A dealer in grounds-care machines sells to road authorities and landscape contractors. They mow embankments, retention basins and solar parks that are too steep for a ride-on machine and unsafe for anyone walking behind one. They need a remote-controlled tracked slope mower with a flail head, run by one person at a distance.

The ground hides stones, stumps and ditches, and the mower works wet, dusty and tilted for hours. It must pass under the tables of a solar park and travel on a small trailer. The operator sets the cutting height from the transmitter. One person must be able to reach and change the flails in the field without a hoist. A machine that has lost its power must still be free to roll, so that it can be winched off the slope. Contractors do their own repairs, so bearings and other standard wearing parts must be sizes that any trade counter stocks.

The maker is a sheet-metal and welding shop with its own saws and lathes. At this volume it will not pay for press tools, casting dies or injection moulds.

| Target | Value |
|---|---|
| Yearly volume | 300 |
| Slope, on any heading | 55° |
| Speed on the level | 5 km/h |
| Continuous torque at the flail rotor | 50 N m |
| Cutting width | at least 900 mm |
| Cutting height | 50 to 100 mm or wider |
| Length x width, ready to work | at most 2,100 x 1,300 mm |
| Height while mowing | at most 800 mm |
| Mass | at most 550 kg |
| Flails at rest after a stop or lost signal | 3 s |
| Emergency stop | ISO 13850 |

---

**Holding on at 55 degrees**

The slope settles more than the cutting does. At the 550 kg limit the pull down the slope is 550 x 9.81 x sin 55° = 4.4 kN. On a sprocket of 126 mm pitch radius that is 278 N m per track. My own tally is 467 kg, which needs 236 N m, or about 245 with rolling resistance. I choose two hydrostatic transaxles rated at 310 N m; the heaviest permitted machine needs about 289. A gearbox with steering clutches would waste less power, but it loses drive at each change and cannot run the tracks in opposite directions. Two hydrostats steer by their difference in speed and turn on the spot. A 10 N m servo sets each swash lever.

Across the slope the machine tips about its lower track. The tracks are 970 mm apart, so the centre of gravity must stay below 485 / tan 55° = 340 mm. The engine therefore stands on the floor of a 4 mm steel tub, with its crankshaft 234 mm above ground, and the battery sits low between the transaxles. Where the centre lies is still to be worked out, for tipping nose-down too. The price is ground clearance: only 70 mm under the cross ribs. Is that enough for the buyer's ground? If not, the tub must rise.

The tracks are bought, 150 mm wide, with 1,008 mm between axles. Four turned rollers carry each one. If a hump puts the whole 550 kg on one track, each of its two outriggers takes 2.7 kN at 129 mm from the tub wall. That is 348 N m, or 30 MPa in an 80 x 40 x 4 tube. A rib under the floor joins each pair, so the moment does not end in the sheet. The 50 x 25 x 3 rib alone would see 109 MPa of its 235, and its welds' fatigue is to be reckoned.

**Power into a head that moves**

At 15 kW a battery would weigh about 100 kg for each hour of work, so I take a petrol V-twin of 15.5 kW, which gives 41 N m at 3,600 rpm. The head sits in front, where it cuts before the tracks flatten the growth.

The rotor's distance from the crankshaft changes by about 16 mm over the cutting heights and float, and by over 60 mm when the head is swung up. One long belt would go slack or tight with every bump. A hydraulic motor would follow the movement, but pump and motor together lose about a fifth of the power. I use two V-belts on two hinged plates that form a knee. One plate swings about the crankshaft's axis, the other about the rotor's, and they meet at a cross shaft. Neither belt's centre distance ever changes. The pulleys are 125 to 140, then 125 to 160, which gives 2,511 rpm and a tip speed of 42 m/s.

The rotor is an 88.9 x 5 tube in S355 with 28 pairs of hardened flails. The stations are spread round it so that their forces and couples cancel. Each flail pulls about 0.1 kg x 0.11 m x (263 rad/s)² = 0.76 kN on its M10 bolt. Self-aligning 2206 bearings tolerate the pull of a welded head. The left one locates the rotor and the right one floats.

Two arms and two bars, 704 mm between pins, form a parallelogram that keeps the head level. Two actuators set only its lowest place, and the head can float 50 mm upward from there. Head and linkage weigh about 127 kg, so each actuator needs 623 N / 0.75 = 0.83 kN at the highest cut, where 0.75 mm of stroke lifts the head by 1 mm. It gives 2.5 kN, and uses 54 mm of its 60 mm stroke. An acetal block in a channel takes the head's side load.

In front hangs a slit rubber curtain. A solid 40 mm bar in quenched and tempered 42CrMo4 keeps it out of the flails. On the level, a 467 kg machine with a grip of 0.8 pushes into a stump with about 3.7 kN. Downhill at 55° its weight helps, and the push is 5.9 kN. A 40 x 3 tube in S355 would yield at about 4.1 kN at mid-span; the bar yields at 18 kN, for 7 kg more. At 5 km/h the machine also brings 450 J into the blow. If the bar alone takes them, it bends by at most 48 mm, and the flails' tips pass 51 mm behind it. On a rising line it is only 47 mm, already too little. With a winch the machine may reach 550 kg. The push is then 6.9 kN, the blow 530 J and the bend up to 59 mm, which is too much. So the bar must be made thicker or set further forward, and reckoned again once the winch's mass is known. The head plates' front edges back only the bar's ends, and how they and the head's joints stand such a blow is to be tested.

**Stopping without the controller**

I do not want software between a stop button and the flails. Both buttons, a contact of the main switch and the receiver's own stop contacts lie in one chain. It feeds the relay coils, the track brakes, the blade clutch's magnet and the engine's run line. Open it anywhere and the engine stops, the swash levers spring to neutral and the spring brakes close.

The clutch is an idler on the second belt, pulled in by an actuator through a cable and a 300 N spring link. When the magnet lets go, a spring throws the idler out and presses a friction block into the rotor's pulley. I expect about 21 N m there, and under 2 s to rest. A hand lever on each side opens that transaxle's bypass and lifts its brake, so a dead machine can be winched.

**Made by saw, laser and lathe**

Frame, hood and track frames are S235 sheet and tube, cut, folded and welded in jigs, then powder coated. Most pieces that slide or clamp are zinc plated. Shafts, hubs and housings are turned, mostly from C45. The sprockets are laser cut from 450 HB plate. Only two of our own pieces need a mould, and both moulds are simple: the vacuum-formed belt cover and the rotationally moulded 12-litre tank. The tank's weighted hose follows the petrol, and one of two vents stays above it on either side slope.

Transaxles and tracks go on first, then battery, pump drive and tank. The inner belt arm goes in before the engine. The head is built aside, pinned to the carrier, and joined by the outer arm. The deck with its control box, the hand spindle and the covers come last. Leads are clipped to floor, walls and deck, or tied under the frame tubes, clear of belts and exhaust.

To change flails, a hand spindle draws a rope and swings the head up by 90°, where a plunger locks it. From the highest cut, the rope starts at about 1,050 N x 0.294 / 0.136 = 2.3 kN. A Tr16x4 thread turns that into roughly 23 N on a 160 mm crank, for 74 turns. The battery is the awkward service job: crank, deck and a lid with four screws all come off first.

**Against the brief**

- Slope: missed until the machine has a winch. Straight uphill at the mass limit, 310 N m stands against about 289. That 7% rests on an estimated rolling resistance; if it proves higher, stronger transaxles are needed. Turning there asks more of one track, which has 500 N m for short peaks. That, tipping and grip are to be tested, and so is the engine's oil supply at that tilt. On 55° the lugs must bite, because friction alone would need a coefficient of 1.4. With the 0.8 reckoned above, the tracks slide beyond 39°, so steeper work needs a winch and a rope anchored uphill. Its pull, power supply, mounting and mass have to be worked out, and it must hold without current, since braked tracks slide there too.
- Speed: 105 rpm x 0.792 m gives 5.0 km/h, with nothing left for belt slip. To be measured; if short, the crankshaft needs a larger drive pulley.
- Rotor torque: not shown yet, 54 N m by reckoning against 50. With a 140 mm pulley on the crankshaft it would be 41 x 160 / 125 = 52 N m before losses, and only about 48 after two belts. The 125 mm pulley makes that 48 x 140 / 125 = 54 N m. The 8% in hand rests on estimated losses, and both belts pull 12% harder than with the larger pulley, so the torque with the pumps running and the belts' rating must still be checked. Climbing at full speed takes some 7 kW more, so the operator must slow down.
- Cutting width: met, 1,000 mm. Cutting height: met, 40 to 110 mm, set from the transmitter.
- Length and width: met without the winch, about 1,865 mm with the crank folded, and 1,155 mm over the belt cover. The buyer has yet to say what the trailer carries.
- Height: met, about 720 mm at the highest cut with all float used.
- Mass: to be weighed. My tally is about 467 kg, which leaves 83 kg for the winch.
- Flails at rest in 3 s: to be tested.
- ISO 13850: the chain is laid out for it; to be assessed.
- Flail access: met, about 23 N on a crank and no hoist. Release for winching: drawn, with 28 mm of pull on the bypass and 19 mm on the brake, which the transaxle's maker must confirm.
- Wet and dust: the ball bearings are sealed and the control box is sold as IP65; its seal under our own lid, and long running, are to be tested.
- Stock wearing parts: met for the bearings. The belts are standard sections, but the two that drive the rotor need aramid cord, which a counter may have to order. Would the buyer accept a spare pair with each machine instead?
- Volume: 300 a year without press tools, dies or injection moulds; the shop's hours are not worked out yet.

One gap needs watching. At the lowest cut, with all track take-up used, the head passes the track lugs by less than 10 mm. The head's ears are therefore bolted in close holes, so that it cannot settle backward. How far the linkage gives under a blow must be worked out, and the head moved forward if it would touch.

The model that follows has no winch. I hold back its release until the winch is settled.

design.py (build123d, millimetres) builds the pieces and their assembly, and ends with product, the parts list, where each made piece names the folder of its shop programs. Part 1 of 6:

FILE: design.py
"""Radio-controlled tracked flail mower for slopes. It faces -y; its left side is +x."""

from contextlib import contextmanager
from math import acos, asin, atan2, cos, degrees, dist, pi, radians, sin, sqrt, tan

from build123d import *


X, Y, Z = Vector(1, 0, 0), Vector(0, 1, 0), Vector(0, 0, 1)
SIDE, FRONT = Plane.YZ, Plane.XZ  # sketches in (y, z) and in (x, z)
HANDS = {"left": 1, "right": -1}
CLEAR = {3: 3.4, 4: 4.5, 5: 5.5, 6: 6.6, 8: 9, 10: 11, 12: 13.5}  # clearance holes, ISO 273
PITCH = {3: 0.5, 4: 0.7, 5: 0.8, 6: 1, 8: 1.25, 10: 1.5, 12: 1.75}
FINE = 1  # the pitch of the M12 x 1 threads: proximity switch (IEC 60947-5-2), sockets and antenna
HEX = {5: (8, 3.5), 6: (10, 4), 8: (13, 5.3), 10: (16, 6.4), 12: (18, 7.5)}  # across flats, head height
NUT = {5: (4.7, 6.2), 6: (5.2, 7), 8: (6.8, 9.2), 10: (8.4, 11.4), 12: (10.8, 14.4)}  # hexagon's height, height with the insert
SINK = {d: round(2.24 * d, 2) for d in (5, 8)}  # countersunk heads, ISO 10642
BEARINGS = {6204: (20, 47, 14), 6205: (25, 52, 15), 2206: (30, 62, 20)}
N7, K6 = 0.02, 0.01  # a bearing seat is this much under its outer ring, and a turning shaft this much over its inner ring
H7 = 0.02  # a seat in which the outer ring slides is this much over it
FORK_PLAY = 0.4  # a welded fork is this much wider than what goes into it, for its coat and the weld's pull


def polar(r, angle, about=(0, 0)):
    return about[0] + r * cos(radians(angle)), about[1] + r * sin(radians(angle))


def ring_of(r, count, first=45, about=(0, 0)):
    return [polar(r, first + k * 360 / count, about) for k in range(count)]


def corners(a, b, about=(0, 0)):
    return [(about[0] + i * a, about[1] + j * b) for i, j in ((-1, -1), (1, -1), (1, 1), (-1, 1))]


def toward(a, b):
    """The unit vector from a to b, both given as (y, z)."""
    return Vector(0, b[0] - a[0], b[1] - a[1]).normalized()


# Undercarriage
TRACK_X, TRACK_WIDTH, TRACK_PITCH, TRACK_LINKS, TEETH = 485, 150, 72, 39, 11
TRACK_INSIDE, CARCASS, TREAD = 116, 14, 18
WHEEL_Z = TRACK_INSIDE + CARCASS + TREAD
PITCH_R = TEETH * TRACK_PITCH / (2 * pi)
WHEELBASE = (TRACK_LINKS - TEETH) * TRACK_PITCH / 2
SPROCKET_Y = 560
IDLER_Y = SPROCKET_Y - WHEELBASE
ROLLER_D, ROLLER_RIM, ROLLERS_Y = 100, 42, (-235, -45, 145, 335)
ROLLER_Z = CARCASS + TREAD + ROLLER_D / 2
DISC_X, DISC_T, TOOTH_T, HUB_D, PILOT_D, HUB_HALF = 29, 5, 12, 95, 60, 36
DISC_BOLTS = ring_of(39, 4)
RIM_W, RIM_T = 15, 5  # each disc's tread, as wide as a bottom roller's
CHEEK_X, CHEEK_T, CHEEK_Y, CHEEK_Z = 56.5, 4, (-320, 425), (55, 205)
SPACER = 10  # between a wheel's bearing and its cheek or fork
ROLLER_HALF = CHEEK_X - FORK_PLAY / 2 - SPACER
CHANNEL_T, CHANNEL_SCREWS = 2, [(y, 186) for y in (-270, 55, 380)]
FORK_X, FORK_T, FORK_END, FORK_SCREWS = HUB_HALF + SPACER + FORK_PLAY / 2, 10, -160, (-285, -225)
# Bars between the cheeks, over and under the fork's arms, take the idler's load; the screws only lock the fork's place
FORK_HALF, FORK_GUIDE, FORK_GUIDES_Y, FORK_GUIDE_PLAY = 22, (20, 12), (-295, -175), 0.3
BULKHEADS_Y, BULKHEAD_T, TENSION_Z = (-117, 266), 12, 155
OUTRIGGERS_Y, OUTRIGGER_Z, OUTRIGGER_T, OUTRIGGER_BOLTS = (-130, 260), 148, 10, corners(58, 24)
RIB = (50, 25, 3)  # a cross member under the floor joins each pair of outriggers
AXLE_D, AXLE_KEY = 25.4, 6.35  # 1 inch transaxle shaft with a 1/4 inch key

# Frame
HALF, TUB_T, FLOOR, WALL_TOP, NOSE, TAIL = 356, 4, 99, 270, -400, 660
TUBE, TUBE_WALL, REAR_WALL_T = 30, 3, 3
INSIDE = HALF - TUB_T
RAIL_X = INSIDE - TUBE / 2
FRONT_RAIL_X = {"left": 285, "right": -245}
BEAM_Y, BEAM_Z, BEAM_T, RAIL_KINK = -370, 530, 4, (-50, 505)
BEAM_FACE, BEAM_TOP = BEAM_Y - TUBE / 2, BEAM_Z + TUBE / 2
UPPER_PIVOT, LOWER_PIVOT, RAIL_SLOPE = (180, 480), (180, 400), 4.5
DECK_UP = Vector(0, sin(radians(RAIL_SLOPE)), cos(radians(RAIL_SLOPE)))
DECK = Plane(Vector(0, *UPPER_PIVOT) + DECK_UP * TUBE / 2, X, DECK_UP)  # the top of the rear rails
MID_TUBE, REAR_TUBE, DECK_Y, DECK_T = 40, 460, (58, 400), 2
DECK_SCREWS_Y, GUARD_SCREWS = (80, 230, 380), [(y, 378) for y in (315, 410, 505, 600)]
STOP_BUTTONS, MAIN_SWITCH = ((290, 320), (-258, 270)), (-275, 362)
RIVET_NUT_D, FAIRLEAD_SCREWS = 9, (-18, 18)
TAIL_ROD, TAIL_LUG_X = (688, 463), 200
RELEASE_PIVOT, RELEASE_CLAMP, RELEASE_SWING = (290, 395), 36, 25
RELEASE_EYES = (66, 44)  # a lever's two cables open its transaxle's bypass and lift its brake, without current
RELEASE_X = [RELEASE_PIVOT[0] - eye for eye in RELEASE_EYES]
RELEASE_SEAT, RELEASE_DROP = 30, 85  # below a lever's pivot: its cables' stop, and their way through the wall

# Covers
COVERS = {"left": (130, 297), "right": (-260, -143)}
COVER_T, COVER_HINGE = 1.5, DECK.from_local_coords((0, 8, 16))
COVER_LINE = [(183, 537), (142, 622), (-198, 653), (-362, BEAM_TOP + COVER_T), (BEAM_FACE, BEAM_TOP + COVER_T)]
COVER_RIVETS = ((0.45,), (0.14, 0.5, 0.88), (0.22, 0.73))  # share of the rear, top and front face's length
COVER_TAB, RIVET_IN, COVER_SWING = 22, 14, 124.5
PANEL_LINE = [(-200, 540, 3), (-50, 528), (160, 504, 3), (136, 612, 3), (-200, 643, 3)]  # the riveted panel on each cover's left side
PANEL_RIVETS = [(-190, 549), (-190, 610), (-115, 543), (-40, 537), (35, 528), (110, 520), (140, 548), (131, 590)]
VENT_D, VENT_PITCH = 6, (12, 10.4)
LATCH_X, LATCH_Z, LATCH_OUT = (215, -190), 512, 10
EXHAUST_Y = -25

# Lift linkage
ARM_W, EYE_BACK, EYE_FRONT, PIN_D, BUSH_D, BUSH_FLANGE, END_PLAY = 30, 17, 33, 16, 20, 2, 0.3
ARM_X = HALF + END_PLAY + BUSH_FLANGE + ARM_W / 2
HEAD_PIVOT, CARRIER_PIVOT = (-520, 405), (-520, 325)
ARM_LENGTH = dist(UPPER_PIVOT, HEAD_PIVOT)
CARRIER_T, CARRIER_TUBE, CARRIER_TUBE_Z = 8, 40, 280
CARRIER_X = HALF - CARRIER_T
HINGE_T, HINGE_X, EAR_BOLTS = 8, CARRIER_X - 9, ((-652, 442), (-608, 428), (-603, 368))
EAR_HOLE = 10.3  # the ears' bolts carry the head in close holes, so that it cannot settle toward the tracks
LIFT_BAR, LIFT_BAR_D, FLOAT, BLOCK = (-490, 215), 30, 50, (30, 36, 10)
FLOAT_PLAY = 1.4  # between each of the lift bar's end washers and the welded carrier
BUFFER_X, BUFFER_D, BUFFER_GIVE = 324, 40, 15  # the carrier lies on the lift bar on two rubber buffers
GUIDE_X, GUIDE_W, GUIDE_T, GUIDE_Z, GUIDE_ARM_Z = 299, 46, 5, (235, 395), 288  # takes the head's side load on a slope
GUIDE_BOLTS, GUIDE_BLOCK_T = [(GUIDE_X, y) for y in (-414, -436)], 15
LOCK_R, LOCK_ANGLE, LOCK_STROKE, HEAD_SWITCH, SWITCH_LUG_X = 50, 141, 8, (-558, 280), 321
SWITCH_LENGTH, SWITCH_GAP = 50, 1.5  # the head switch is set this far from the hinge plate, in the middle of the head's side play
LOCK = polar(LOCK_R, LOCK_ANGLE, HEAD_PIVOT)
BAR_ROD, BAR_ROD_D, BAR_LAP, BAR_WALL = 180, 25, 40, 2.3  # a side bar's thinner rear part, and how far that goes on into the tube
ACTUATOR_X, ACTUATOR_TOP = {"left": 245, "right": -205}, (-330, 450)
ACTUATOR_LENGTH = dist(ACTUATOR_TOP, LIFT_BAR)
CUT_NOW, CUTS = 90, (40, 57.5, 75, 92.5, 110)  # cutting heights: as drawn, and the five steps of the scale
SWING, ROPE_X, ROPE_PIN, TOWER_GAP, TOWER_T, POINTER = 90, 92, (-722, 530), 24, 5, (-492, 487)
SCALE_X, SCALE_T, SCALE_SCREWS = 113, 3, ((129, 507), (141, 507))
SPINDLE_Z, SPINDLE_Y, NUT_LENGTH, NUT_TRAVEL, SPINDLE_LEAD = 50, (-100, 250), 40, 295, 4
CRANK_TURNS = NUT_TRAVEL / SPINDLE_LEAD
THRUST_T, ROPE_OFFSET, FAIRLEAD_Z = 4, 10.5, 14
COUPLING, CRANK_ROD, CRANK_R, CRANK_HUB, GRIP_Z, PIN_AT = 36, 260, 160, 20, 30, 8.4  # the crank hangs behind the tail

# Head
ROTOR, TIP_R, ROTOR_D, ROTOR_HALF = (-800, 250), 160, 88.9, 480
# Four sets of seven flail stations, each a quarter turn on from the last: their forces and couples cancel
STATIONS, STATION_PITCH = 28, 34.6
STATION_ANGLES = [k * 360 * 3 / 7 + k // 7 * 90 for k in range(STATIONS)]
FLAIL_PIVOT_R, FLAIL_T, FLAIL_BEND, FLAIL_BLADE, LUG_T, LUG_GAP = 70, 4, 35, 50, 5, 9.9
HOOD_HALF, HOOD_T, PLATE_T = 510, 3, 4
HOOD_LINE = [(-625, 165), (-625, 325), (-725, 425), (-870, 425), (-1000, 335), (-1000, 305)]
PLATE_OUT = HOOD_HALF + PLATE_T
PLATE_BACK = HOOD_LINE[0][0] + 2  # in front of the tracks, the head plates end just behind the hood
HOUSING_D, HOUSING_T, HOUSING_BOLTS, BEARING_X, RING_T, STUB_GAP = 76, 8, ring_of(53, 4), 490, 8, 34
PLATE_FOOT, PLUG_STRAP, PLUG_SCREWS = 65, (42, -108, -69, 3), ((-30, -88), (30, -88))  # the strap lies between skid and housing
CAP_T, JACK_HOLES, BEARING_FLOAT = 5, ring_of(44, 3, 90), 1.5  # the left bearing locates the rotor, and the right one floats
SOCKET, SOCKET_TOP = (-290, -690), 465
REAR_ROLLER, REAR_ROLLER_D, REAR_ROLLER_HALF = (-668, 88), 76.1, 495
SKID_Y, SKID_BOLTS, SKID_SOLE, SKID_RAMP = -815, ((-95, 95), (95, 95)), ((-82, 59), (105, 59)), (105, 20)  # its length and slope
GUARD_SLOPE = 19
GUARD = Plane((0, -1118, 424), X, (0, -sin(radians(GUARD_SLOPE)), cos(radians(GUARD_SLOPE))))  # the top of the guard frame
GUARD_HALF, GUARD_T, FRONT_BAR, REAR_BAR = 508, 3, (-5, 68), (232, 284)
GUARD_BOLT_X, EYE_BOLT_Y, CHEEK_BOLTS = 490, 42, ((-990, 385), (-975, 228))
CHEEK_FLANGE, TAB_SCREWS = 38, ((215, -21), (270, -21))  # the screws hold the rear bar's end tabs
HOOD_RIB_X, HOOD_RIB_T, HOOD_RIB_H = 300, 6, 14
CURTAIN_T, CURTAIN_HALF, CURTAIN_DROP, CURTAIN_Z = 5, 470, 352, -34  # its hem is level with the flails' tips
CURTAIN_BAR, CURTAIN_BAR_D, BAR_END = (-1014, 173), 40, 8  # so much of each end is turned down, to pass the head plate's edge
WEAR_BAR, WEAR_SCREWS = (95, 30, 5), [(k - 4.5) * 100 for k in range(10)]  # down the hood's front slope; its width and thickness
CURTAIN_SCREWS, FLAP_SCREWS, FLAP_Z = [k * 150 for k in range(-3, 4)], (-360, -120, 120, 360), 190

# Engine and belts
CRANK, ENGINE_X, CRANK_D = (-175, 234), -205, 28
ENGINE_FEET, FILTER_PAD = corners(75, 100, (115, 0)), 268
FILTER_X, FILTER_Z, FILTER_FOOT = -8, 592, ((-45, 0), (45, 0))
SILENCER, EXHAUST_PORTS = (-198, 572), ((-52, 178), (52, 178))
KNEE = (-495, 592)
INNER_LENGTH, OUTER_LENGTH, ARM_T = dist(CRANK, KNEE), dist(ROTOR, KNEE), 6
INNER = Plane((-343.5, *CRANK), toward(CRANK, KNEE), X)  # the back of the inner belt arm
OUTER = Plane((-523, *ROTOR), toward(ROTOR, KNEE), -X)  # the back of the outer belt arm
BELT_RISE, GUARD_RISE = 31.5, 61  # above a plate: its belt, and the face of its guard
# The inner arm's pivot is screwed on from outside, and leaves 18.5 at the crankshaft's end for both belts to pass
ARM_PIN_D, ARM_PIN_HEAD, ARM_BUSH, ARM_HUB, ARM_PILOT = 25, 6, (30, 40), (50, 8, 30), 2.5  # bush: outside, length; hub: flange, its height, spigot
# Cogged narrow V-belts XPA and XPB, ISO 4184: datum width, height over and under it, and half a pulley's rim
SECTIONS = {"A": (11, 3, 7, 10), "B": (14, 3.5, 9.5, 12)}
KNEE_PULLEY, SMALL_PULLEY, LARGE_PULLEY, DRIVE_PULLEY, GROOVE_ANGLE, PULLEY_HUB = 140, 125, 160, 100, 38, 25
KEYS = {15: (5, 5, 3), 25: (8, 7, 4), 28: (8, 7, 4)}  # DIN 6885: width, height, depth in the shaft
KEY_LENGTH, KEY_AT = 28, 8
KNEE_BOLTS, SPIGOT_D, SPIGOT_X, CLIP_X, SPIGOT_LIP = ring_of(39, 4, 0), 60, (-521, -534), -529.7, 2.5
INNER_POSTS, OUTER_POSTS = ((230, -40), (440, 98), (540, 58)), ((160, -6), (365, -42), (462, 78))
GUARD_LINE = [(110, -86), (344, -88), (529, -82), (572, -30), (576, 56), (474, 134), (273, 124)]
SHROUD_LINE, SHROUD_T = [(107, -88), (-36, -88), (-88, -36), (-88, 36), (-36, 88), (266, 124)], 2
# The cover's back is cut away to pass the right track by 25, at the lowest cut with all of the track's take-up used
CASE_NOSE = [(290, 172, 30), (150, 100, 30), (-45, 105, 30), (-108, 45, 30), (-108, -45, 30), (-45, -105, 30), (235, -102, 30)]
CASE_LINE = [*CASE_NOSE, (335, -84, 30), (496, -78, 30), (554, -18, 30), (558, 100, 30), (432, 166, 30)]
RAISED_LINE = [*CASE_NOSE, (350, -81, 30), (365, 160, 30)]
CASE_T, CASE_DRAFT, CASE_STEP = 3.3, 4, 9

# Idler levers. Heights count from the 6 mm plate that carries a lever.
IDLER_D, LEVER, LEVER_T, LEVER_GAP, LEVER_HUB = 100, 90, 8, 1, 28
LEVER_TOP = LEVER_GAP + LEVER_T
SPRING_ARM, SPRING_ANGLE, SPRING_RISE, SEAT_T, CUP = 45, 110, 21, 8, (3, 9)  # a spring cup's flange and whole height
SPRINGS = {"tension": (4, 34, 9, 72, 120), "gear": (3, 32, 9, 72, 128), "clutch": (3.5, 33, 9, 58, 120)}  # wire, outside, coils, fitted, free
ADJUSTER_GAP, TENSION_SWING = 19, {"gear": 20, "drive": 20, "knee": 13}  # a tensioner's screw runs 15 back and 20 on; swung back, its lever lets a belt off
# Each tensioner's pivot and angle on its plate, and the way that it presses (1: anticlockwise).
# The crankshaft turns about -x, so each idler is on its belt's slack run.
TENSIONERS = {"gear": ((75, 305), 192, 1), "drive": ((-275, 372), -66, 1), "knee": ((262, 53), -4, -1)}

# Blade clutch and brake, on the outer belt arm. The cable pulls the idler into the belt; let go, the spring throws it out and brakes.
CLUTCH_PIVOT, CLUTCH_ARM, CLUTCH_ANGLE, CLUTCH_SWING = (250, 112), 100, -45, 34
# The lever swings so much further as the block wears: 5.5 into its groove, or 1.8 off each flank. A pin at its slot's end shows it worn out.
WEAR_SWING = 7
CLUTCH_SLOT = (-62, CLUTCH_ANGLE + CLUTCH_SWING + WEAR_SWING - 1, 20)
CLUTCH_IDLER, CLUTCH_ANCHOR = polar(CLUTCH_ARM, CLUTCH_ANGLE, CLUTCH_PIVOT), (288, -40)
# Of the actuator's 100, a new block uses 72 (58 take up 31 of belt, and 14 load the spring link), and a worn one 84
CLUTCH_STROKE, LINK_LENGTH, LINK_EYE = 72, 55, 10
BRAKE_ANGLE, BRAKE_PIVOT, BRAKE_BACK, BRAKE_SCREWS = -23, (84, 55), 94, (-10, 10)  # as it brakes, from the rotor's axis
CLUTCH_EAR, BRAKE_EAR, BRAKE_LINK_T = (40, -100), (45, 116), 4  # where the link between them is pinned, as radius and angle
KEEPER_D, KEEPER_GAP, KEEPER_ANGLES, KEEPERS_U = 8, 4, (125, 180, 235), (110, 230)
# Two clips on weld studs, beside the tower and under the guard plate, keep the cable from the flails and the track
TOWER_STUD, GUARD_STUD, CLIP_STUD_LENGTH = (ROPE_X - TOWER_GAP / 2 - TOWER_T, -700, 452), (-190, 118, -PLATE_T - 2 * GUARD_T), 10

# Traction drive, tank and electrics
DRIVE_X, GEAR, SHELF_Z, SHELF_T = -228, (-150, 175), 283.5, 4
DRIVE_Z = SHELF_Z + BELT_RISE
GEAR_SLIDE, BRACKET_BOLTS, PUMP_BRACKET_BOLTS = 12, ((-290, 15), (-290, 80)), ((370, 250), (460, 250))
DRIVE_GUARD_TOP, DRIVE_GUARD_BOLTS, HOOD_BOLTS = 376, ((-35, 257), (150, 257)), ((-258, -276), (-214, -276))
GEAR_FEET, PUMP, TRANSAXLE_BOLTS, TRANSAXLE_FOOT = corners(40, 40), (220, 440), corners(45, 30, (SPROCKET_Y, 155)), (220, 400)
SERVO, TRUNNION_X, HORN, SERVO_SCREWS, SWASH = (85, 615), 215, 32, corners(18, 22), 20
SHELF_BOLTS, BOTTLE, BOTTLE_BOLTS = [(x, 250) for x in (-35, 0, 35)], (0, 365), ((-55, 0), (55, 0))
TANK, TANK_AT, TANK_WALL, TANK_R, FILLER, STRAPS_X = (365, 215, 182), (112, 172), 4, 22, (110, -45), (20, 150)
FILLER_D, OUTLET_D, NECK_D, NECK_TOP, BOTTLE_NECK = 50, 20, 60, 70, -58
# The pickup's weighted hose hangs from the tank's middle and reaches both its ends. On any side slope one vent stands over the petrol.
PICKUP_HOSE, VENTS = (55, 100, 28), ((-144, -64), (144, 64))  # the hose as it lies: its drop, the radius of its bend, and its run on the floor
BATTERY, BATTERY_Y, STRAP_T, STRAP_FOOT = (195, 130, 175), 385, 2, 17
BATTERY_POLES, FUSE_T, FUSE_SPAN, STRAP_W, WAIST, SERVO_CABLE_Y = ((-70, -40), (70, -40)), 12, 36, 25, 3, 555
CLUTCH_AT, CLUTCH_FEET, CLUTCH_SEAT_Y, SEAT_RISE = (230, -48), corners(26, 40), -270, 17
BOX, BOX_AT, BOX_WALL, BOARD_Z = (190, 170, 62), (-40, 172), 3, -52
BOX_SCREWS, BOX_EARS, BOARD, BOARD_HOLES = corners(86, 76), corners(70, 96), (150, 128, 2), corners(70, 20)
BOARD_RESTS = [(x, y) for x in (-48, 0, 48) for y in (-50, 50)]  # behind the terminals
ENTRIES, BATTERY_ENTRY, PLUG_LENGTH = [k * 24 - 60 for k in range(6)], 1, 45  # the same places in the front and rear wall
ENTRY_Z, GROMMET_D, RECEIVER_SCREWS, RECEIVER_PLUG = -45, 12, ((-36, 0), (36, 0)), (36, 4)
GASKET_T, GASKET_GAP, LID_T, ANTENNA = 2.5, 1.6, 3, (0, 42)  # the box's ears and pillars set the gaps
LID_Z = DECK_T + 2 * GASKET_GAP
CLIP_OFFSET, CLIP_DROP, CLIPS_X, CLIPS_Y = 13, 5.6, (-185, -220), (215, 290)
CLIP_SCREWS = [(x - CLIP_OFFSET, y) for x in CLIPS_X for y in CLIPS_Y]
SMALL_DROP, LOOP_Y, LOOP_CLIPS_X = 4.1, 362, (-150, -20, 130, 210)  # the stop loop is clipped under the deck
LOOP_SCREWS = [(x, LOOP_Y - CLIP_OFFSET) for x in LOOP_CLIPS_X]
FLOOR_LEADS_X, FLOOR_CLIP_Y, WALL_LEADS_X, WALL_CLIPS_Z, BRAKE_CLIP = (-88, -77), 45, (-160, -125), (250, 330), (170, 346)
FLOOR_CLIP_SCREWS = [(x + s * CLIP_OFFSET, FLOOR_CLIP_Y) for x, s in zip(FLOOR_LEADS_X, (-1, 1))]
# Push-mount ties under the frame's tubes carry the front leads, away from the exhaust: each one's distance from its tube's start
TIES = {"cross tube": (462, 572), "left mid rail": (110,), "front rail": (265, 155), "front tube": (410,)}
TIE_HOLE, TIE_FOOT, TIE_T, TIE_W, BUNDLE_D, LEAD_D, CARRIER_TIE_X = 6.5, 4, 1.2, 4.8, 18, 5.4, 135
# A wall and a lid shut the pump belt, the gear belt and both fans off from the open bay
BAY_LINE = [(-192, -52), (-192, 104), (-95, 104), (126, 262), (332, 262)]
BAY_T, BAY_HALF, BAY_REAR, BAY_SKIRT = 1.5, 316, 521, 36
BAY_BOLTS, BAY_SCREWS, BAY_POSTS = ((-165, 87), (-125, 87), (316, 298)), ((-145, 121), (230, 279)), ((-40, 544), (40, 544))
BAY_GROMMET, BAY_GROMMET_D, BAY_TILT, FAN_SLOT, FAN_SLOT_PITCH = (-152, 345), 25, 20, 8, 14
RELAY_AT, RELAY_SCREW = (305, 0, 128), (14, 0)  # on the engine's blower housing, its cool side
TRANSAXLE_TOP, BRAKE, BRAKE_RELEASE, BYPASS = 276, (275, 545, 312), (580, 302), (245, 600)

# The faces that carry the idler levers
BASES = {"gear": SIDE.offset(DRIVE_X - BELT_RISE), "drive": Plane.XY.offset(SHELF_Z), "knee": INNER.offset(ARM_T),
         "clutch": OUTER.offset(ARM_T)}


# Sketch and feature helpers
def wire(points):
    """A closed outline; a third number rounds that corner."""
    spots, ends = [Vector(p[0], p[1]) for p in points], []
    for k, p in enumerate(points):
        here, r = spots[k], p[2] if len(p) > 2 else 0
        a, b = (spots[k - 1] - here).normalized(), (spots[(k + 1) % len(spots)] - here).normalized()
        half = radians(a.get_angle(b)) / 2
        ends.append((here + a * r / tan(half), here + (a + b).normalized() * (r / sin(half) - r),
                     here + b * r / tan(half)) if r else (here,))
    edges = []
    for this, after in zip(ends, ends[1:] + ends[:1]):
        if len(this) == 3:
            edges.append(Edge.make_three_point_arc(*this))
        if (this[-1] - after[0]).length > 1e-5:
            edges.append(Edge.make_line(this[-1], after[0]))
    return Wire(edges)


def circle(d, spot=(0, 0)):
    return Wire.make_circle(d / 2, Plane((*spot, 0)))


def holes(d, spots):
    return [circle(d, spot) for spot in spots]


def box(u0, u1, v0, v1, r=0):
    return wire([(u0, v0, r), (u1, v0, r), (u1, v1, r), (u0, v1, r)])


def hexagon(flats):
    return wire(ring_of(flats / sqrt(3), 6, 0))


def wrap(wheels):
    """A taut line round wheels (u, v, r), anticlockwise; one with a negative radius presses on it from outside."""
    normals = [degrees(atan2(b[1] - a[1], b[0] - a[0]) - acos((a[2] - b[2]) / dist(a[:2], b[:2])))
               for a, b in zip(wheels, wheels[1:] + wheels[:1])]
    edges = []
    for k, (u, v, r) in enumerate(wheels):
        start, end, after = normals[k - 1], normals[k], wheels[(k + 1) % len(wheels)]
        turn = (end - start) % 360 if r > 0 else -((start - end) % 360)
        edges.append(Edge.make_three_point_arc(*(polar(r, start + turn * share, (u, v)) for share in (0, 0.5, 1))))
        edges.append(Edge.make_line(polar(r, end, (u, v)), polar(after[2], end, after)))
    return Wire(edges)


def slot(a, b, width):
    return wrap([(*a, width / 2), (*b, width / 2)])


def arc_slot(about, r, start, end, width):
    middle, w = (start + end) / 2, width / 2
    a, b = polar(r, start, about), polar(r, end, about)
    return Wire([
        Edge.make_three_point_arc(*(polar(r + w, angle, about) for angle in (start, middle, end))),
        Edge.make_three_point_arc(*(polar(w, end + turn, b) for turn in (0, 90, 180))),
        Edge.make_three_point_arc(*(polar(r - w, angle, about) for angle in (end, middle, start))),
        Edge.make_three_point_arc(*(polar(w, start + turn, a) for turn in (180, 270, 360))),
    ])


def sketch(outline, cuts=(), on=Plane.XY):
    """A face on that plane, with its openings, that looks along the plane's normal."""
    face = Face(outline if isinstance(outline, Wire) else wire(outline), list(cuts))
    return on.location * (face if face.normal_at().Z > 0 else -face)


def pad(outline, start, end, on=Plane.XY, cuts=(), mode=Mode.ADD):
    """Extrudes an outline between two heights above a plane."""
    extrude(sketch(outline, cuts, on.offset(start)), amount=end - start, dir=on.z_dir, mode=mode)


def pocket(outlines, start, end, on=Plane.XY):
    extrude([sketch(one, on=on.offset(start)) for one in outlines], amount=end - start, dir=on.z_dir, mode=Mode.SUBTRACT)


def beside(points, gap):
    """The open line that runs that far to the left of another."""
    ways = [(Vector(*b[:2]) - Vector(*a[:2])).normalized() for a, b in zip(points, points[1:])]
    lefts = [Z.cross(way) for way in (ways[0], *ways, ways[-1])]
    return [tuple(Vector(*p[:2]) + (a + b) * gap / (1 + a.dot(b)))[:2] for p, a, b in zip(points, lefts, lefts[1:])]


def bent(points, t):
    """The section of a sheet that lies to the left of a line, with an inside radius of one thickness."""
    left = [(b[0] - a[0]) * (c[1] - b[1]) > (b[1] - a[1]) * (c[0] - b[0]) for a, b, c in zip(points, points[1:], points[2:])]
    near, far = ([0, *(t * (1 + (turn == outside)) for turn in left), 0] for outside in (True, False))
    return wire([(*p, r) for p, r in zip(points, near)] + [(*p, r) for p, r in zip(beside(points, t), far)][::-1])


def fold(on, a, b, angle, t, r=None):
    """Adds a bend at the edge a to b of a sheet that lies left of it. Gives the flange's plane: x from b to a, y outward."""
    start, end, up = on.from_local_coords(a), on.from_local_coords(b), on.z_dir
    along, r = (start - end).normalized(), r or t
    axis = Axis(end + up * (r + t if angle > 0 else -r), along if angle > 0 else -along)
    revolve(Face(Wire.make_polygon([start, end, end + up * t, start + up * t])), axis, abs(angle))
    return Plane(axis.position + (end - axis.position).rotate(Axis((0, 0, 0), axis.direction), abs(angle)), along,
                 up.rotate(Axis((0, 0, 0), axis.direction), abs(angle)))


def flange(on, a, b, angle, length, t, cuts=(), r=3):
    """A bend with a plain flange; length is its flat part."""
    plane, width = fold(on, a, b, angle, t), dist(a, b)
    pad([(0, 0), (width, 0), (width, length, r), (0, length, r)], 0, t, plane, cuts)
    return plane


def between(a, b, start, end):
    """Two points on the line a to b, that far inside its ends."""
    way = (Vector(*b[:2]) - Vector(*a[:2])).normalized()
    return tuple(Vector(*a[:2]) + way * start)[:2], tuple(Vector(*b[:2]) - way * end)[:2]


def lathe(points, mode=Mode.ADD):
    """Revolves an outline of (r, z) about z; a third number chamfers that corner."""
    outline = []
    for k, p in enumerate(points):
        outline += [between(p, points[(k + step) % len(points)], p[2], 0)[0] for step in (-1, 1)] if len(p) > 2 else [p]
    revolve(sketch(outline, on=FRONT), Axis.Z, mode=mode)


def plate(outline, t, cuts=(), on=Plane.XY):
    """A flat piece."""
    with BuildPart() as part:
        extrude(sketch(outline, cuts, on), amount=t)
    return part.part


def turned(points):
    """A plain turned piece."""
    with BuildPart() as part:
        lathe(points)
    return part.part


def sleeve(bore, outside, length, edge=0.5):
    return turned([(bore / 2, 0, edge), (outside / 2, 0, edge), (outside / 2, length, edge), (bore / 2, length, edge)])


def square_tube(w, h, wall, start, end, on=Plane.XY):
    pad(box(-w / 2, w / 2, -h / 2, h / 2, wall + 1), start, end, on, [box(wall - w / 2, w / 2 - wall, wall - h / 2, h / 2 - wall, 1)])


def mirrored(piece):
    with BuildPart() as part:
        add(mirror(piece, about=Plane.YZ, mode=Mode.PRIVATE))
    return part.part


def at(origin=(0, 0, 0), z=Z, x=None):
    """A place, with the piece's z and x along these."""
    z = Vector(z).normalized()
    return Plane(Vector(origin), x if x is not None else Y if abs(z.X) > 0.9 else X - z * z.X, z).location


def keyway(d, middle, length=KEY_LENGTH):
    """A closed keyway on the +x side of a shaft along z."""
    w, _, depth = KEYS[d]
    pocket([slot((0, middle - (length - w) / 2), (0, middle + (length - w) / 2), w)], d / 2 - depth, d, SIDE)


def pin_hole(spot):
    """The hole in which a lever's pin is welded."""
    return circle(PIN_D + 0.3, spot)


# Frame
def rail_points(hand):
    """A side rail's centre line: at the front beam, at its two kinks and at the tail."""
    s, x = HANDS[hand], FRONT_RAIL_X[hand]
    return Vector(x, BEAM_Y + TUBE / 2, BEAM_Z), Vector(x,
        *RAIL_KINK), DECK.from_local_coords((s * RAIL_X, -50, -TUBE / 2)), on_rail(s * RAIL_X, TAIL, 0)


def on_rail(x, y, below):
    return Vector(x, y, UPPER_PIVOT[1] - (y - UPPER_PIVOT[0]) * tan(radians(RAIL_SLOPE)) - below / cos(radians(RAIL_SLOPE)))


def rail_tubes(hand):
    a, b, c, d = rail_points(hand)
    front, middle, rear = ((q - p).normalized() for p, q in ((a, b), (b, c), (c, d)))
    return {"front rail": (a, b, Y, front), f"{hand} mid rail": (b, c, front, rear), "rear rail": (c, d, rear, Y)}


# Each square tube of the frame: its two ends, and the normals of its two saw cuts
TUBES = {
    **rail_tubes("right"), **rail_tubes("left"),
    "front tube": (Vector(FRONT_RAIL_X["right"] - TUBE / 2, BEAM_Y, BEAM_Z), Vector(FRONT_RAIL_X["left"] + TUBE / 2, BEAM_Y, BEAM_Z), X, X),
    "front post": (Vector(0, BEAM_Y, FLOOR), Vector(0, BEAM_Y, BEAM_Z - TUBE / 2), Z, Z),
    "rear post": (Vector(0, TAIL - TUBE / 2, 205), on_rail(0, TAIL - TUBE / 2, TUBE / 2), Z, DECK_UP),
    "brace": (Vector(0, 258, 205), on_rail(0, 232, TUBE / 2), Z, DECK_UP),
    "cross tube": (Vector(TUBE - INSIDE, 0, -TUBE / 2), Vector(INSIDE - TUBE, 0, -TUBE / 2), X, X),
    "spindle saddle": (Vector(ROPE_X - 26, MID_TUBE, TUBE / 2), Vector(ROPE_X + 26, MID_TUBE, TUBE / 2), X, X),
}


def tube_plane(name):
    a, b = TUBES[name][:2]
    way = (b - a).normalized()
    return Plane(a, X if abs(way.Z) > 0.9 else Z.cross(way), way)


def frame_tube(name, top=(), across=()):
    """A length of square tube along z. top and across: its holes as (place, diameter), in the upper wall and through both sides."""
    a, b, *normals = TUBES[name]
    own, length = tube_plane(name), (b - a).length
    with BuildPart() as part:
        square_tube(TUBE, TUBE, TUBE_WALL, -TUBE, length + TUBE)
        for z, normal, keep in zip((0, length), normals, (Keep.TOP, Keep.BOTTOM)):
            split(bisect_by=Plane((0, 0, z), z_dir=own.to_local_coords(a + normal)), keep=keep)
        for z, d in top:
            pocket([circle(d, (0, z))], -TUBE, 0, FRONT)
        for z in TIES.get(name, ()):
            pocket([circle(TIE_HOLE, (0, z))], 0, TUBE, FRONT)
        for z, d in across:
            pocket([circle(d, (0, z))], -TUBE, TUBE, SIDE)
    return part.part


def make_front_rail():
    return frame_tube("front rail")


def make_left_mid_rail():
    return frame_tube("left mid rail")


def make_right_mid_rail():
    return frame_tube("right mid rail")


def make_rear_rail():
    start = DECK.to_local_coords(TUBES["rear rail"][0]).Y
    return frame_tube("rear rail", top=[(y - start, RIVET_NUT_D) for y in DECK_SCREWS_Y], across=[(-start, PIN_D + 0.5)])


def make_front_tube():
    return frame_tube("front tube", top=[(ROPE_X + x - TUBES["front tube"][0].X, RIVET_NUT_D) for x in FAIRLEAD_SCREWS])


def make_front_post():
    return frame_tube("front post")


def make_rear_post():
    return frame_tube("rear post")


def make_brace():
    return frame_tube("brace")


def make_cross_tube():
    return frame_tube("cross tube")


def make_spindle_saddle():
    return frame_tube("spindle saddle")


def shifted(spots, about):
    return [(u + about[0], v + about[1]) for u, v in spots]


TANK_BOLTS = [(x, TANK_AT[1] + s * (TANK[1] / 2 + STRAP_FOOT)) for x in STRAPS_X for s in (-1, 1)]
BATTERY_BOLTS = [(s * (BATTERY[0] / 2 + STRAP_FOOT), BATTERY_Y) for s in (-1, 1)]


def make_tub():
    with BuildPart() as part:
        pad(bent([(-HALF, WALL_TOP), (-HALF, FLOOR - TUB_T), (HALF, FLOOR - TUB_T), (HALF, WALL_TOP)], TUB_T), -TAIL, -NOSE, FRONT)
        outriggers = [spot for y in OUTRIGGERS_Y for spot in shifted(OUTRIGGER_BOLTS, (y, OUTRIGGER_Z))]
        pocket([circle(52, (SPROCKET_Y, WHEEL_Z)), *holes(CLEAR[10], TRANSAXLE_BOLTS + outriggers)], -HALF, HALF, SIDE)
        pocket([circle(ARM_BUSH[0] + 10.3, CRANK), *holes(CLEAR[8], PUMP_BRACKET_BOLTS + DRIVE_GUARD_BOLTS)], -HALF, -INSIDE, SIDE)
        feet = shifted(ENGINE_FEET, (ENGINE_X, CRANK[0])) + [(s * TRANSAXLE_FOOT[0], TRANSAXLE_FOOT[1]) for s in (-1, 1)]
        drains = [box(-90, 90, 490, 620, 20), box(-150, 120, -385, -320, 20), *(box(x - 55, x + 55, 450, 620, 20) for x in (-220, 220))]
        # Slid back, the angle gear frees the pump belt
        slots = [slot((x, y - 3), (x, y + GEAR_SLIDE), CLEAR[8]) for x, y in shifted(GEAR_FEET, GEAR)]
        pocket([*holes(CLEAR[10], feet), *slots, *holes(CLEAR[8], BRACKET_BOLTS), *holes(CLEAR[5], FLOOR_CLIP_SCREWS),
                *holes(CLEAR[6], [*TANK_BOLTS, *BATTERY_BOLTS, *HOOD_BOLTS, *BAY_BOLTS, *shifted(CLUTCH_FEET, CLUTCH_AT)]), *drains],
               FLOOR - TUB_T, FLOOR)
    return part.part


def make_floor_rib():
    with BuildPart() as part:
        square_tube(*RIB, -HALF, HALF)
    return part.part


def make_outrigger_pad():  # leads an outrigger's moment round the tub's corner into the rib
    low = FLOOR - TUB_T - RIB[1] - OUTRIGGER_Z
    outline = [(-32, low, 3), (32, low, 3), (74, -36, 8), (74, 40, 8), (-74, 40, 8), (-74, -36, 8)]
    return plate(outline, OUTRIGGER_T, [circle(50), *holes(CLEAR[10], OUTRIGGER_BOLTS)], SIDE)


def cable_stop(seats):
    left, right, top = min(seats) - 12, max(seats) + 12, SEAT_RISE + 12
    return plate([(left, 0), (right, 0), (right, top, 4), (left, top, 4)], 8, holes(8, [(x, SEAT_RISE) for x in seats]), FRONT)


def make_cable_stop():
    return cable_stop([0])


RELEASE_SEATS = [x - sum(RELEASE_X) / 2 for x in RELEASE_X]


def make_release_stop():
    return cable_stop(RELEASE_SEATS)


def make_front_wall():
    return plate([(-HALF, FLOOR - TUB_T, 8), (HALF, FLOOR - TUB_T, 8), (HALF, 205, 3), (-HALF, 205, 3)], REAR_WALL_T, on=FRONT)


def make_rear_wall():
    x, z = RELEASE_PIVOT
    levers = holes(8.3, [(s * x, v) for s in (-1, 1) for v in (z, z - RELEASE_CLAMP)])
    levers += holes(GROMMET_D, [(s * u, z - RELEASE_DROP) for s in (-1, 1) for u in RELEASE_X])
    vents = [slot((s * u, 135), (s * u, 285), 10) for s in (-1, 1) for u in range(150, 301, 25)]
    cuts = [*levers, *vents, *holes(CLEAR[8], SHELF_BOLTS), *holes(CLEAR[6], shifted(BOTTLE_BOLTS, BOTTLE))]
    return plate([(-HALF, FLOOR - TUB_T, 8), (HALF, FLOOR - TUB_T, 8), (HALF, 424, 3), (-HALF, 424, 3)], REAR_WALL_T, cuts, FRONT)


def make_side_plate():
    front, rear = (on_rail(0, y, 4 - TUBE / 2) for y in (136, TAIL))
    outline = [(front.Y, front.Z, 3), (142, 392, 15), (168, 368, 15), (TAIL, 362, 3), (rear.Y, rear.Z, 3)]
    cuts = [*holes(PIN_D + 0.3, (UPPER_PIVOT, LOWER_PIVOT)), *holes(CLEAR[6], GUARD_SCREWS), slot((280, 431), (304, 431), 16)]
    return plate(outline, TUB_T, cuts, SIDE)


def make_pivot_boss():  # it reaches back to the brace, which takes the head's side load on a slope
    own, brace = Plane((0, *LOWER_PIVOT), X, Y), tube_plane("brace")
    with BuildPart() as part:
        pad(box(-TUBE / 2, TUBE / 2, -17.5, 17.5), -20, 80)
        face = own.to_local_coords(brace.from_local_coords((0, -TUBE / 2)))
        split(bisect_by=Plane(face, z_dir=own.to_local_coords(own.origin + brace.y_dir)), keep=Keep.BOTTOM)
        pocket([circle(PIN_D + 0.5)], -TUBE, TUBE, SIDE)
    return part.part


def make_pivot_doubler():  # a flanged boss through the tub's wall, for the inner belt arm's bush
    r, length, face = ARM_BUSH[0] / 2, ARM_BUSH[1], TUB_T + 8
    return turned([(r, 0, 0.5), (r + 5, 0, 0.5), (r + 5, TUB_T), (28, TUB_T), (28, face, 1), (r + 5, face), (r + 5, length, 1), (r, length, 0.5)])


LATCH_SCREWS = ((-12, -4), (12, -4))
BEAM_SLANT, BEAM_FLANGE, CHORD, CHORD_LEAD, BEAM_TIE_AT = ((-205, 500), (100, 452)), 20, 25, (-3.6, 12), 185


def make_beam_plate():
    left, right = FRONT_RAIL_X["left"] + TUBE / 2, FRONT_RAIL_X["right"] - TUBE / 2
    slant, foot = BEAM_SLANT, ((112, 440), (236, 440))
    windows = [wire([(-120, 513, 1), (88, 478, 5), (88, 513, 5)]), box(124, 148, 462, 494, 5), box(162, 190, 462, 498, 8)]
    screws = [spot for x in LATCH_X for spot in shifted(LATCH_SCREWS, (x, LATCH_Z))] + list(SCALE_SCREWS)
    with BuildPart() as part:
        pad([(right, BEAM_TOP - 4, 3), (right, 500, 5), *slant, *foot, (left, 498, 5), (left, BEAM_TOP - 4, 3)], 0, BEAM_T, FRONT,
            windows + holes(4, screws))
        flange(FRONT, *between(*slant, 40, 2), 90, BEAM_FLANGE, BEAM_T)
        flange(FRONT, *between(*foot, 10, 2), 90, BEAM_FLANGE, BEAM_T)
    return part.part


def make_actuator_lug():
    y, z = ACTUATOR_TOP
    outline = [(BEAM_FACE + 6, BEAM_Z - TUBE / 2), (BEAM_FACE + 6, 492, 5), (y - 8, z - 19, 12), (y + 19, z - 9, 12),
               (y + 2, BEAM_TOP - 6, 5), (BEAM_FACE + TUBE, BEAM_TOP - 6), (BEAM_FACE + TUBE, BEAM_Z - TUBE / 2)]
    return plate(outline, 6, [circle(12.3, ACTUATOR_TOP)], SIDE)


def make_cover_lug():
    hinge, face = DECK.to_local_coords(COVER_HINGE), MID_TUBE - TUBE / 2
    return plate([(face, -26), (face, 2), (hinge.Y + 9, hinge.Z + 11, 9), (hinge.Y - 11, hinge.Z + 11, 9), (hinge.Y - 11, -4, 9),
                  (hinge.Y + 5, -26, 4)], 6, [circle(6, (hinge.Y, hinge.Z))], SIDE)


def make_tail_plate():
    w, front, rear, notch = INSIDE - 6, DECK_Y[1] + 1, REAR_TUBE + 9, REAR_TUBE - TUBE / 2 - 3  # for the oil bottle's neck
    return plate([(-w, front, 4), (-17, front, 3), (-17, notch, 16), (17, notch, 16), (17, front, 3), (w, front, 4), (w, rear, 4), (-w, rear, 4)], 3)


def make_tail_lug():
    y, z = TAIL_ROD
    face = TAIL + REAR_WALL_T
    return plate([(face, 378), (y + 18, 395, 12), (y + 16, z + 16, 12), (y - 16, z + 16, 12), (face, 424)], 6,
                 [circle(14.3, TAIL_ROD), circle(22, (y - 3, 420))], SIDE)


def make_tail_rod():
    return plate(circle(14), 850)


def make_side_guard():
    return plate([(272, 279, 6), (622, 279, 6), (622, 392, 6), (261, 392, 6)], 1.5, holes(CLEAR[6], GUARD_SCREWS), SIDE)


def make_release_lever():
    outline = [(-78, -16, 8), (170, -16, 5), (170, 16, 5), (36, 18, 10), (28, 50, 14), (-13, 50, 12), (-20, 18, 8), (-78, 16, 8)]
    return plate(outline, 5, [circle(8.3), arc_slot((0, 0), RELEASE_CLAMP, 90.2 - RELEASE_SWING, 89.8, 8.3),
                              *holes(5.5, [(-eye, 0) for eye in RELEASE_EYES])])


def make_deck():
    w, d = BOX[0] / 2 - 21, BOX[1] / 2 - 8
    cuts = [*holes(CLEAR[6], [(s * RAIL_X, y) for s in (-1, 1) for y in DECK_SCREWS_Y]), *holes(22.5, (*STOP_BUTTONS, MAIN_SWITCH))]
    cuts += [*holes(12.5, shifted(BOX_SCREWS, BOX_AT)), *holes(CLEAR[5], shifted(BOX_EARS, BOX_AT) + CLIP_SCREWS + LOOP_SCREWS),
             box(BOX_AT[0] - w, BOX_AT[0] + w, BOX_AT[1] - d, BOX_AT[1] + d, 6)]
    edge, (front, rear) = INSIDE - 1, DECK_Y
    notch = [(ROPE_X - 22, front, 3), (ROPE_X - 22, SPINDLE_Y[1] + 10, 3), (ROPE_X + 22, SPINDLE_Y[1] + 10, 3), (ROPE_X + 22, front, 3)]
    cap = [(28, rear, 3), (14, rear - 16, 6), (-14, rear - 16, 6), (-28, rear, 3)]  # round the oil bottle's cap
    return plate([(-edge, front, 5), *notch, (edge, front, 5), (edge, rear, 5), *cap, (-edge, rear, 5)], DECK_T, cuts)


def bay_face(k):
    """The front of one of the bay wall's faces, with x along it and y upward, and its length."""
    a, b = Vector(*BAY_LINE[k]), Vector(*BAY_LINE[k + 1])
    return Plane(a, b - a, (b - a).cross(Z)), (b - a).length


WALL_CLIP_SCREWS = [[(x + CLIP_OFFSET, z) for z in WALL_CLIPS_Z] for x in WALL_LEADS_X]


def make_bay_wall():  # it bridges the tank and the floor's leads, and is stepped round the left brace
    t, low, top, bridge = BAY_T, FLOOR + 2 * BAY_T, DRIVE_GUARD_TOP - 2 * BAY_T, FLOOR + TANK[2] + 5
    (front, width), (slant, run), (rear, length) = (bay_face(k) for k in (1, 2, 3))
    leg = TANK_AT[0] + TANK[0] / 2 + 4.5 - BAY_LINE[3][0]
    with BuildPart() as part:
        pad(bent(BAY_LINE, t), low, top)
        pocket([box(width - 8, width + 5, FLOOR, 150)], -5, 5, front)
        pocket([box(-1, 24, FLOOR, 150), box(24, run + 3, FLOOR, bridge)], -5, 5, slant)
        pocket([box(-1, leg, FLOOR, bridge), box(length - 12, length, 200, top)], -5, 5, rear)
        for face, a, b in ((front, 22, width - 22), (slant, 25, run - 40), (rear, 30, length - 30)):
            flange(face.offset(-t), (b, top), (a, top), -90, 26, t)
        flange(front.offset(-t), (15, low), (width - 18, low), 90, 27, t)
        flange(rear.offset(-t), (leg, low), (length, low), -90, 44, t)
        pocket(holes(RIVET_NUT_D, BAY_SCREWS), top, DRIVE_GUARD_TOP)
        pocket(holes(CLEAR[6], BAY_BOLTS), FLOOR, FLOOR + t)
        pocket(holes(CLEAR[5], sum(WALL_CLIP_SCREWS, [])), -BAY_LINE[1][1] - t, -BAY_LINE[1][1], FRONT)
    return part.part


BRAKE_CLIP_SCREWS = [(s * BRAKE_CLIP[0], BRAKE_CLIP[1] + CLIP_OFFSET) for s in (1, -1)]

def make_bay_guard():  # the lid over the pump belt, with air slots for the fans; it lies on the bay wall and two posts
    t, w, rear, top = BAY_T, BAY_HALF, BAY_REAR, Plane.XY.offset(DRIVE_GUARD_TOP)
    (x, front), wall, (tab, end) = BAY_LINE[1], BAY_LINE[3][1], (u + 14 for u in BAY_POSTS[1])
    outline = [(-w, 200, 4), (x - 8, 200, 4), (x - 8, front, 4), *BAY_LINE[2:4], (w, wall, 4), (w, rear), (tab, rear), (tab, end, 8),
               (-tab, end, 8), (-tab, rear), (-w, rear)]
    slots = [slot((s * PUMP[0] + u, PUMP[1] - v), (s * PUMP[0] + u, PUMP[1] + v), FAN_SLOT) for s in (1, -1)
             for u in range(-4 * FAN_SLOT_PITCH, 5 * FAN_SLOT_PITCH, FAN_SLOT_PITCH) for v in [sqrt(68**2 - u**2)]]
    with BuildPart() as part:
        pad(outline, 0, t, top, [*slots, circle(BAY_GROMMET_D, BAY_GROMMET), *holes(CLEAR[6], BAY_SCREWS + BAY_POSTS)])
        for a, b in (((w, wall + 6), (w, rear - 4)), ((w - 4, rear), (tab + 4, rear)),
                     ((-tab - 4, rear), (4 - w, rear)), ((-w, rear - 4), (-w, wall + 6))):
            flange(top, a, b, -90, BAY_SKIRT, t)
        pocket(holes(CLEAR[5], BRAKE_CLIP_SCREWS), -rear - 2 * t, -rear - t, FRONT)
    return part.part


def make_spindle_housing():
    with BuildPart() as part:
        square_tube(40, 40, 3, 0, SPINDLE_Y[1] - SPINDLE_Y[0])
        pocket([circle(5.1, (-12.5, SPINDLE_Y[1] - SPINDLE_Y[0] - NUT_TRAVEL - NUT_LENGTH - 2.5))], -20, 20, SIDE)
    return part.part


def make_spindle_plate():
    return plate(box(-19, 19, -19, 19, 4), 8, [circle(12.3)])


def make_crank_coupling():
    with BuildPart() as part:
        lathe([(6.05, 0), (12, 0, 0.5), (12, COUPLING, 0.5), (6.05, COUPLING)])
        pocket([circle(4, (0, PIN_AT)), circle(5.1, (0, COUPLING * 3 / 4))], -12, 12, SIDE)
    return part.part


def make_crank_rod():  # it is unscrewed from its coupling to free the deck
    with BuildPart() as part:
        pad(circle(12), 0, CRANK_ROD)
        pocket([circle(5.1, (0, COUPLING / 4)), circle(4, (0, CRANK_ROD - CRANK_HUB + PIN_AT))], -6, 6, SIDE)
    return part.part


def make_crank_lug():
    return plate([(-22, 3), (22, 3), (13, SPINDLE_Z + 14, 12), (-13, SPINDLE_Z + 14, 12)], 6, [circle(12.4, (0, SPINDLE_Z))], FRONT)


def make_height_scale():
    face, front = BEAM_FACE - BEAM_T - 2 * SCALE_T, POINTER[0] - 4
    with BuildPart() as part:
        pad([(face, 470), (face, 540), (front, 520, 5), (front, 420, 5), (-470, 345, 5), (-452, 345, 5)], 0, SCALE_T, SIDE)
        flange(SIDE, (face, 498), (face, 540), 90, 30, SCALE_T)
        pocket(holes(CLEAR[4], shifted(SCALE_SCREWS, (-SCALE_X, 0))), -face - 2 * SCALE_T, -face, FRONT)
    return part.part


SCALE_TICKS = [((POINTER[0] - 2, POINTER[1] + cut - CUT_NOW), (POINTER[0] + 18, POINTER[1] + cut - CUT_NOW)) for cut in CUTS]  # engraved


# Covers
def cover_faces():
    """The rear, top and front face of a cover: each one's length, and its plane, with x across and z outward."""
    return [(dist(a, b), Plane((0, *a), -X, toward(a, b).cross(X))) for a, b in zip(COVER_LINE[:3], COVER_LINE[1:4])]


def vent_field(width, length):
    """The staggered vent holes of one face: the first one's place, and how many across and along."""
    across, along = int((width - 2 * COVER_TAB - 8) / VENT_PITCH[0]), int((length - 24) / VENT_PITCH[1])
    return ((width - (across - 0.5) * VENT_PITCH[0]) / 2, (length - (along - 1) * VENT_PITCH[1]) / 2), across, along


def cover(hand):
    width = COVERS[hand][1] - COVERS[hand][0]
    with BuildPart() as part:
        pad(bent(COVER_LINE, COVER_T), 0, width, SIDE)
        for k, ((length, plane), rivets) in enumerate(zip(cover_faces(), COVER_RIVETS)):
            (u, v), across, along = vent_field(width, length)
            vents = [(-u - (i + j % 2 / 2) * VENT_PITCH[0], v + j * VENT_PITCH[1]) for i in range(across)
                     for j in range(along)] if k else []
            pocket(holes(VENT_D, vents) + holes(4.1, [(-x, share * length) for x in (RIVET_IN, width - RIVET_IN) for share in rivets]),
                   -COVER_T - 0.5, 0.5, plane)
    return part.part


def make_left_cover():
    return cover("left")


def make_right_cover():
    return cover("right")


def cover_side(cuts=()):
    """The panel on a cover's right side; its tabs point to +x."""
    edge, y, z = beside(COVER_LINE[:4], 3 * COVER_T), COVER_HINGE.Y, COVER_HINGE.Z
    nose = between(edge[2], edge[3], 0, 14)[1]
    with BuildPart() as part:
        pad([*edge[:3], nose, (-340, 549, 2), (-50, 525), (y - 16, z - 12, 6), (y + 14, z - 14, 12), (y + 10, z + 10, 8)], 0, COVER_T, SIDE,
            [circle(8.3, (y, z)), *cuts])
        for a, b, trim, (length, plane), rivets in zip(edge, edge[1:], (8, 8, 30), cover_faces(), COVER_RIVETS):
            flange(SIDE, *between(a, b, 14, trim + 4), 90, COVER_TAB - 2 * COVER_T, COVER_T)
            pocket(holes(4.1, [(-RIVET_IN, share * length) for share in rivets]), -3 * COVER_T, 0, plane)
    return part.part


def make_right_cover_side():
    return cover_side()


def make_exhaust_side():  # its hole lets the exhaust out
    return cover_side([circle(44, (EXHAUST_Y, SILENCER[1]))])


def make_left_cover_side():
    window = wire([(-176, 561, 8), (122, 533, 8), (114, 594, 8), (-176, 620, 8)])
    return mirrored(cover_side([window, *holes(4.1, PANEL_RIVETS)]))


def make_side_panel():
    return plate(PANEL_LINE, COVER_T, holes(4.1, PANEL_RIVETS), SIDE)


# Undercarriage: these pieces are drawn about the middle of their track
def cheek(windows):
    (front, rear), (low, high) = CHEEK_Y, CHEEK_Z
    cuts = [*holes(CLEAR[10], [(y, ROLLER_Z) for y in ROLLERS_Y]), *holes(CLEAR[8], CHANNEL_SCREWS), *windows,
            *(slot((y - 12, WHEEL_Z), (y + 24, WHEEL_Z), CLEAR[10]) for y in FORK_SCREWS)]
    return plate([(front, 110, 10), (front + 45, low, 15), (rear - 30, low, 15), (rear, 95, 10), (rear, high, 4), (front, high, 4)],
                 CHEEK_T, cuts, SIDE)


def make_track_cheek():  # mud leaves by its window
    return cheek([slot((-20, 150), (170, 150), 56)])


def make_outer_cheek():  # a spanner reaches the tension screw through its window
    return cheek([box(BULKHEADS_Y[0] + 2, BULKHEADS_Y[0] + 44, 120, 171, 6)])


def make_bulkhead():
    return plate(box(-CHEEK_X, CHEEK_X, TENSION_Z - 24, CHEEK_Z[1] - 6), BULKHEAD_T, [circle(12, (0, TENSION_Z))], FRONT)


OUTRIGGER_LENGTH = TRACK_X - CHEEK_X - CHEEK_T - HALF - 2 * OUTRIGGER_T


def make_outrigger():
    with BuildPart() as part:
        square_tube(80, 40, 4, 0, OUTRIGGER_LENGTH)
    return part.part


def make_outrigger_flange():
    return plate(box(-74, 74, -40, 40, 8), OUTRIGGER_T, [circle(20), *holes(10, OUTRIGGER_BOLTS)])


def make_track_channel():
    w, top = CHEEK_X + CHEEK_T + CHANNEL_T, CHEEK_Z[1] + 7
    with BuildPart() as part:
        pad(bent([(w, 172), (w, top), (-w, top), (-w, 172)], CHANNEL_T), 15 - CHEEK_Y[1], -CHEEK_Y[0] - 15, FRONT)
        pocket(holes(CLEAR[8], CHANNEL_SCREWS) + holes(5, [(y, 181) for y in range(-245, 380, 50)]), -w, w, SIDE)
    return part.part


def make_track_plate():
    return plate([(15, 66, 6), (395, 66, 10), (425, 105, 10), (418, 150, 6), (0, 150, 6)], 3,
                 holes(CLEAR[10], [(y, ROLLER_Z) for y in ROLLERS_Y[2:]]), SIDE)


def make_fork_arm():
    nose, low, high = IDLER_Y - FORK_HALF, WHEEL_Z - FORK_HALF, WHEEL_Z + FORK_HALF
    outline = [(nose, low, FORK_HALF - 1), (FORK_END, low, 3), (FORK_END, high, 3), (nose, high, FORK_HALF - 1)]
    return plate(outline, FORK_T, [circle(CLEAR[10], (IDLER_Y, WHEEL_Z)), *holes(10, [(y, WHEEL_Z) for y in FORK_SCREWS])], SIDE)


def make_fork_guide():
    w, h = FORK_GUIDE
    return plate(box(-w / 2, w / 2, -h / 2, h / 2), 2 * CHEEK_X)


def make_fork_bridge():
    return plate(box(-FORK_X, FORK_X, WHEEL_Z - 14, WHEEL_Z + FORK_HALF - 3), BULKHEAD_T, on=FRONT)
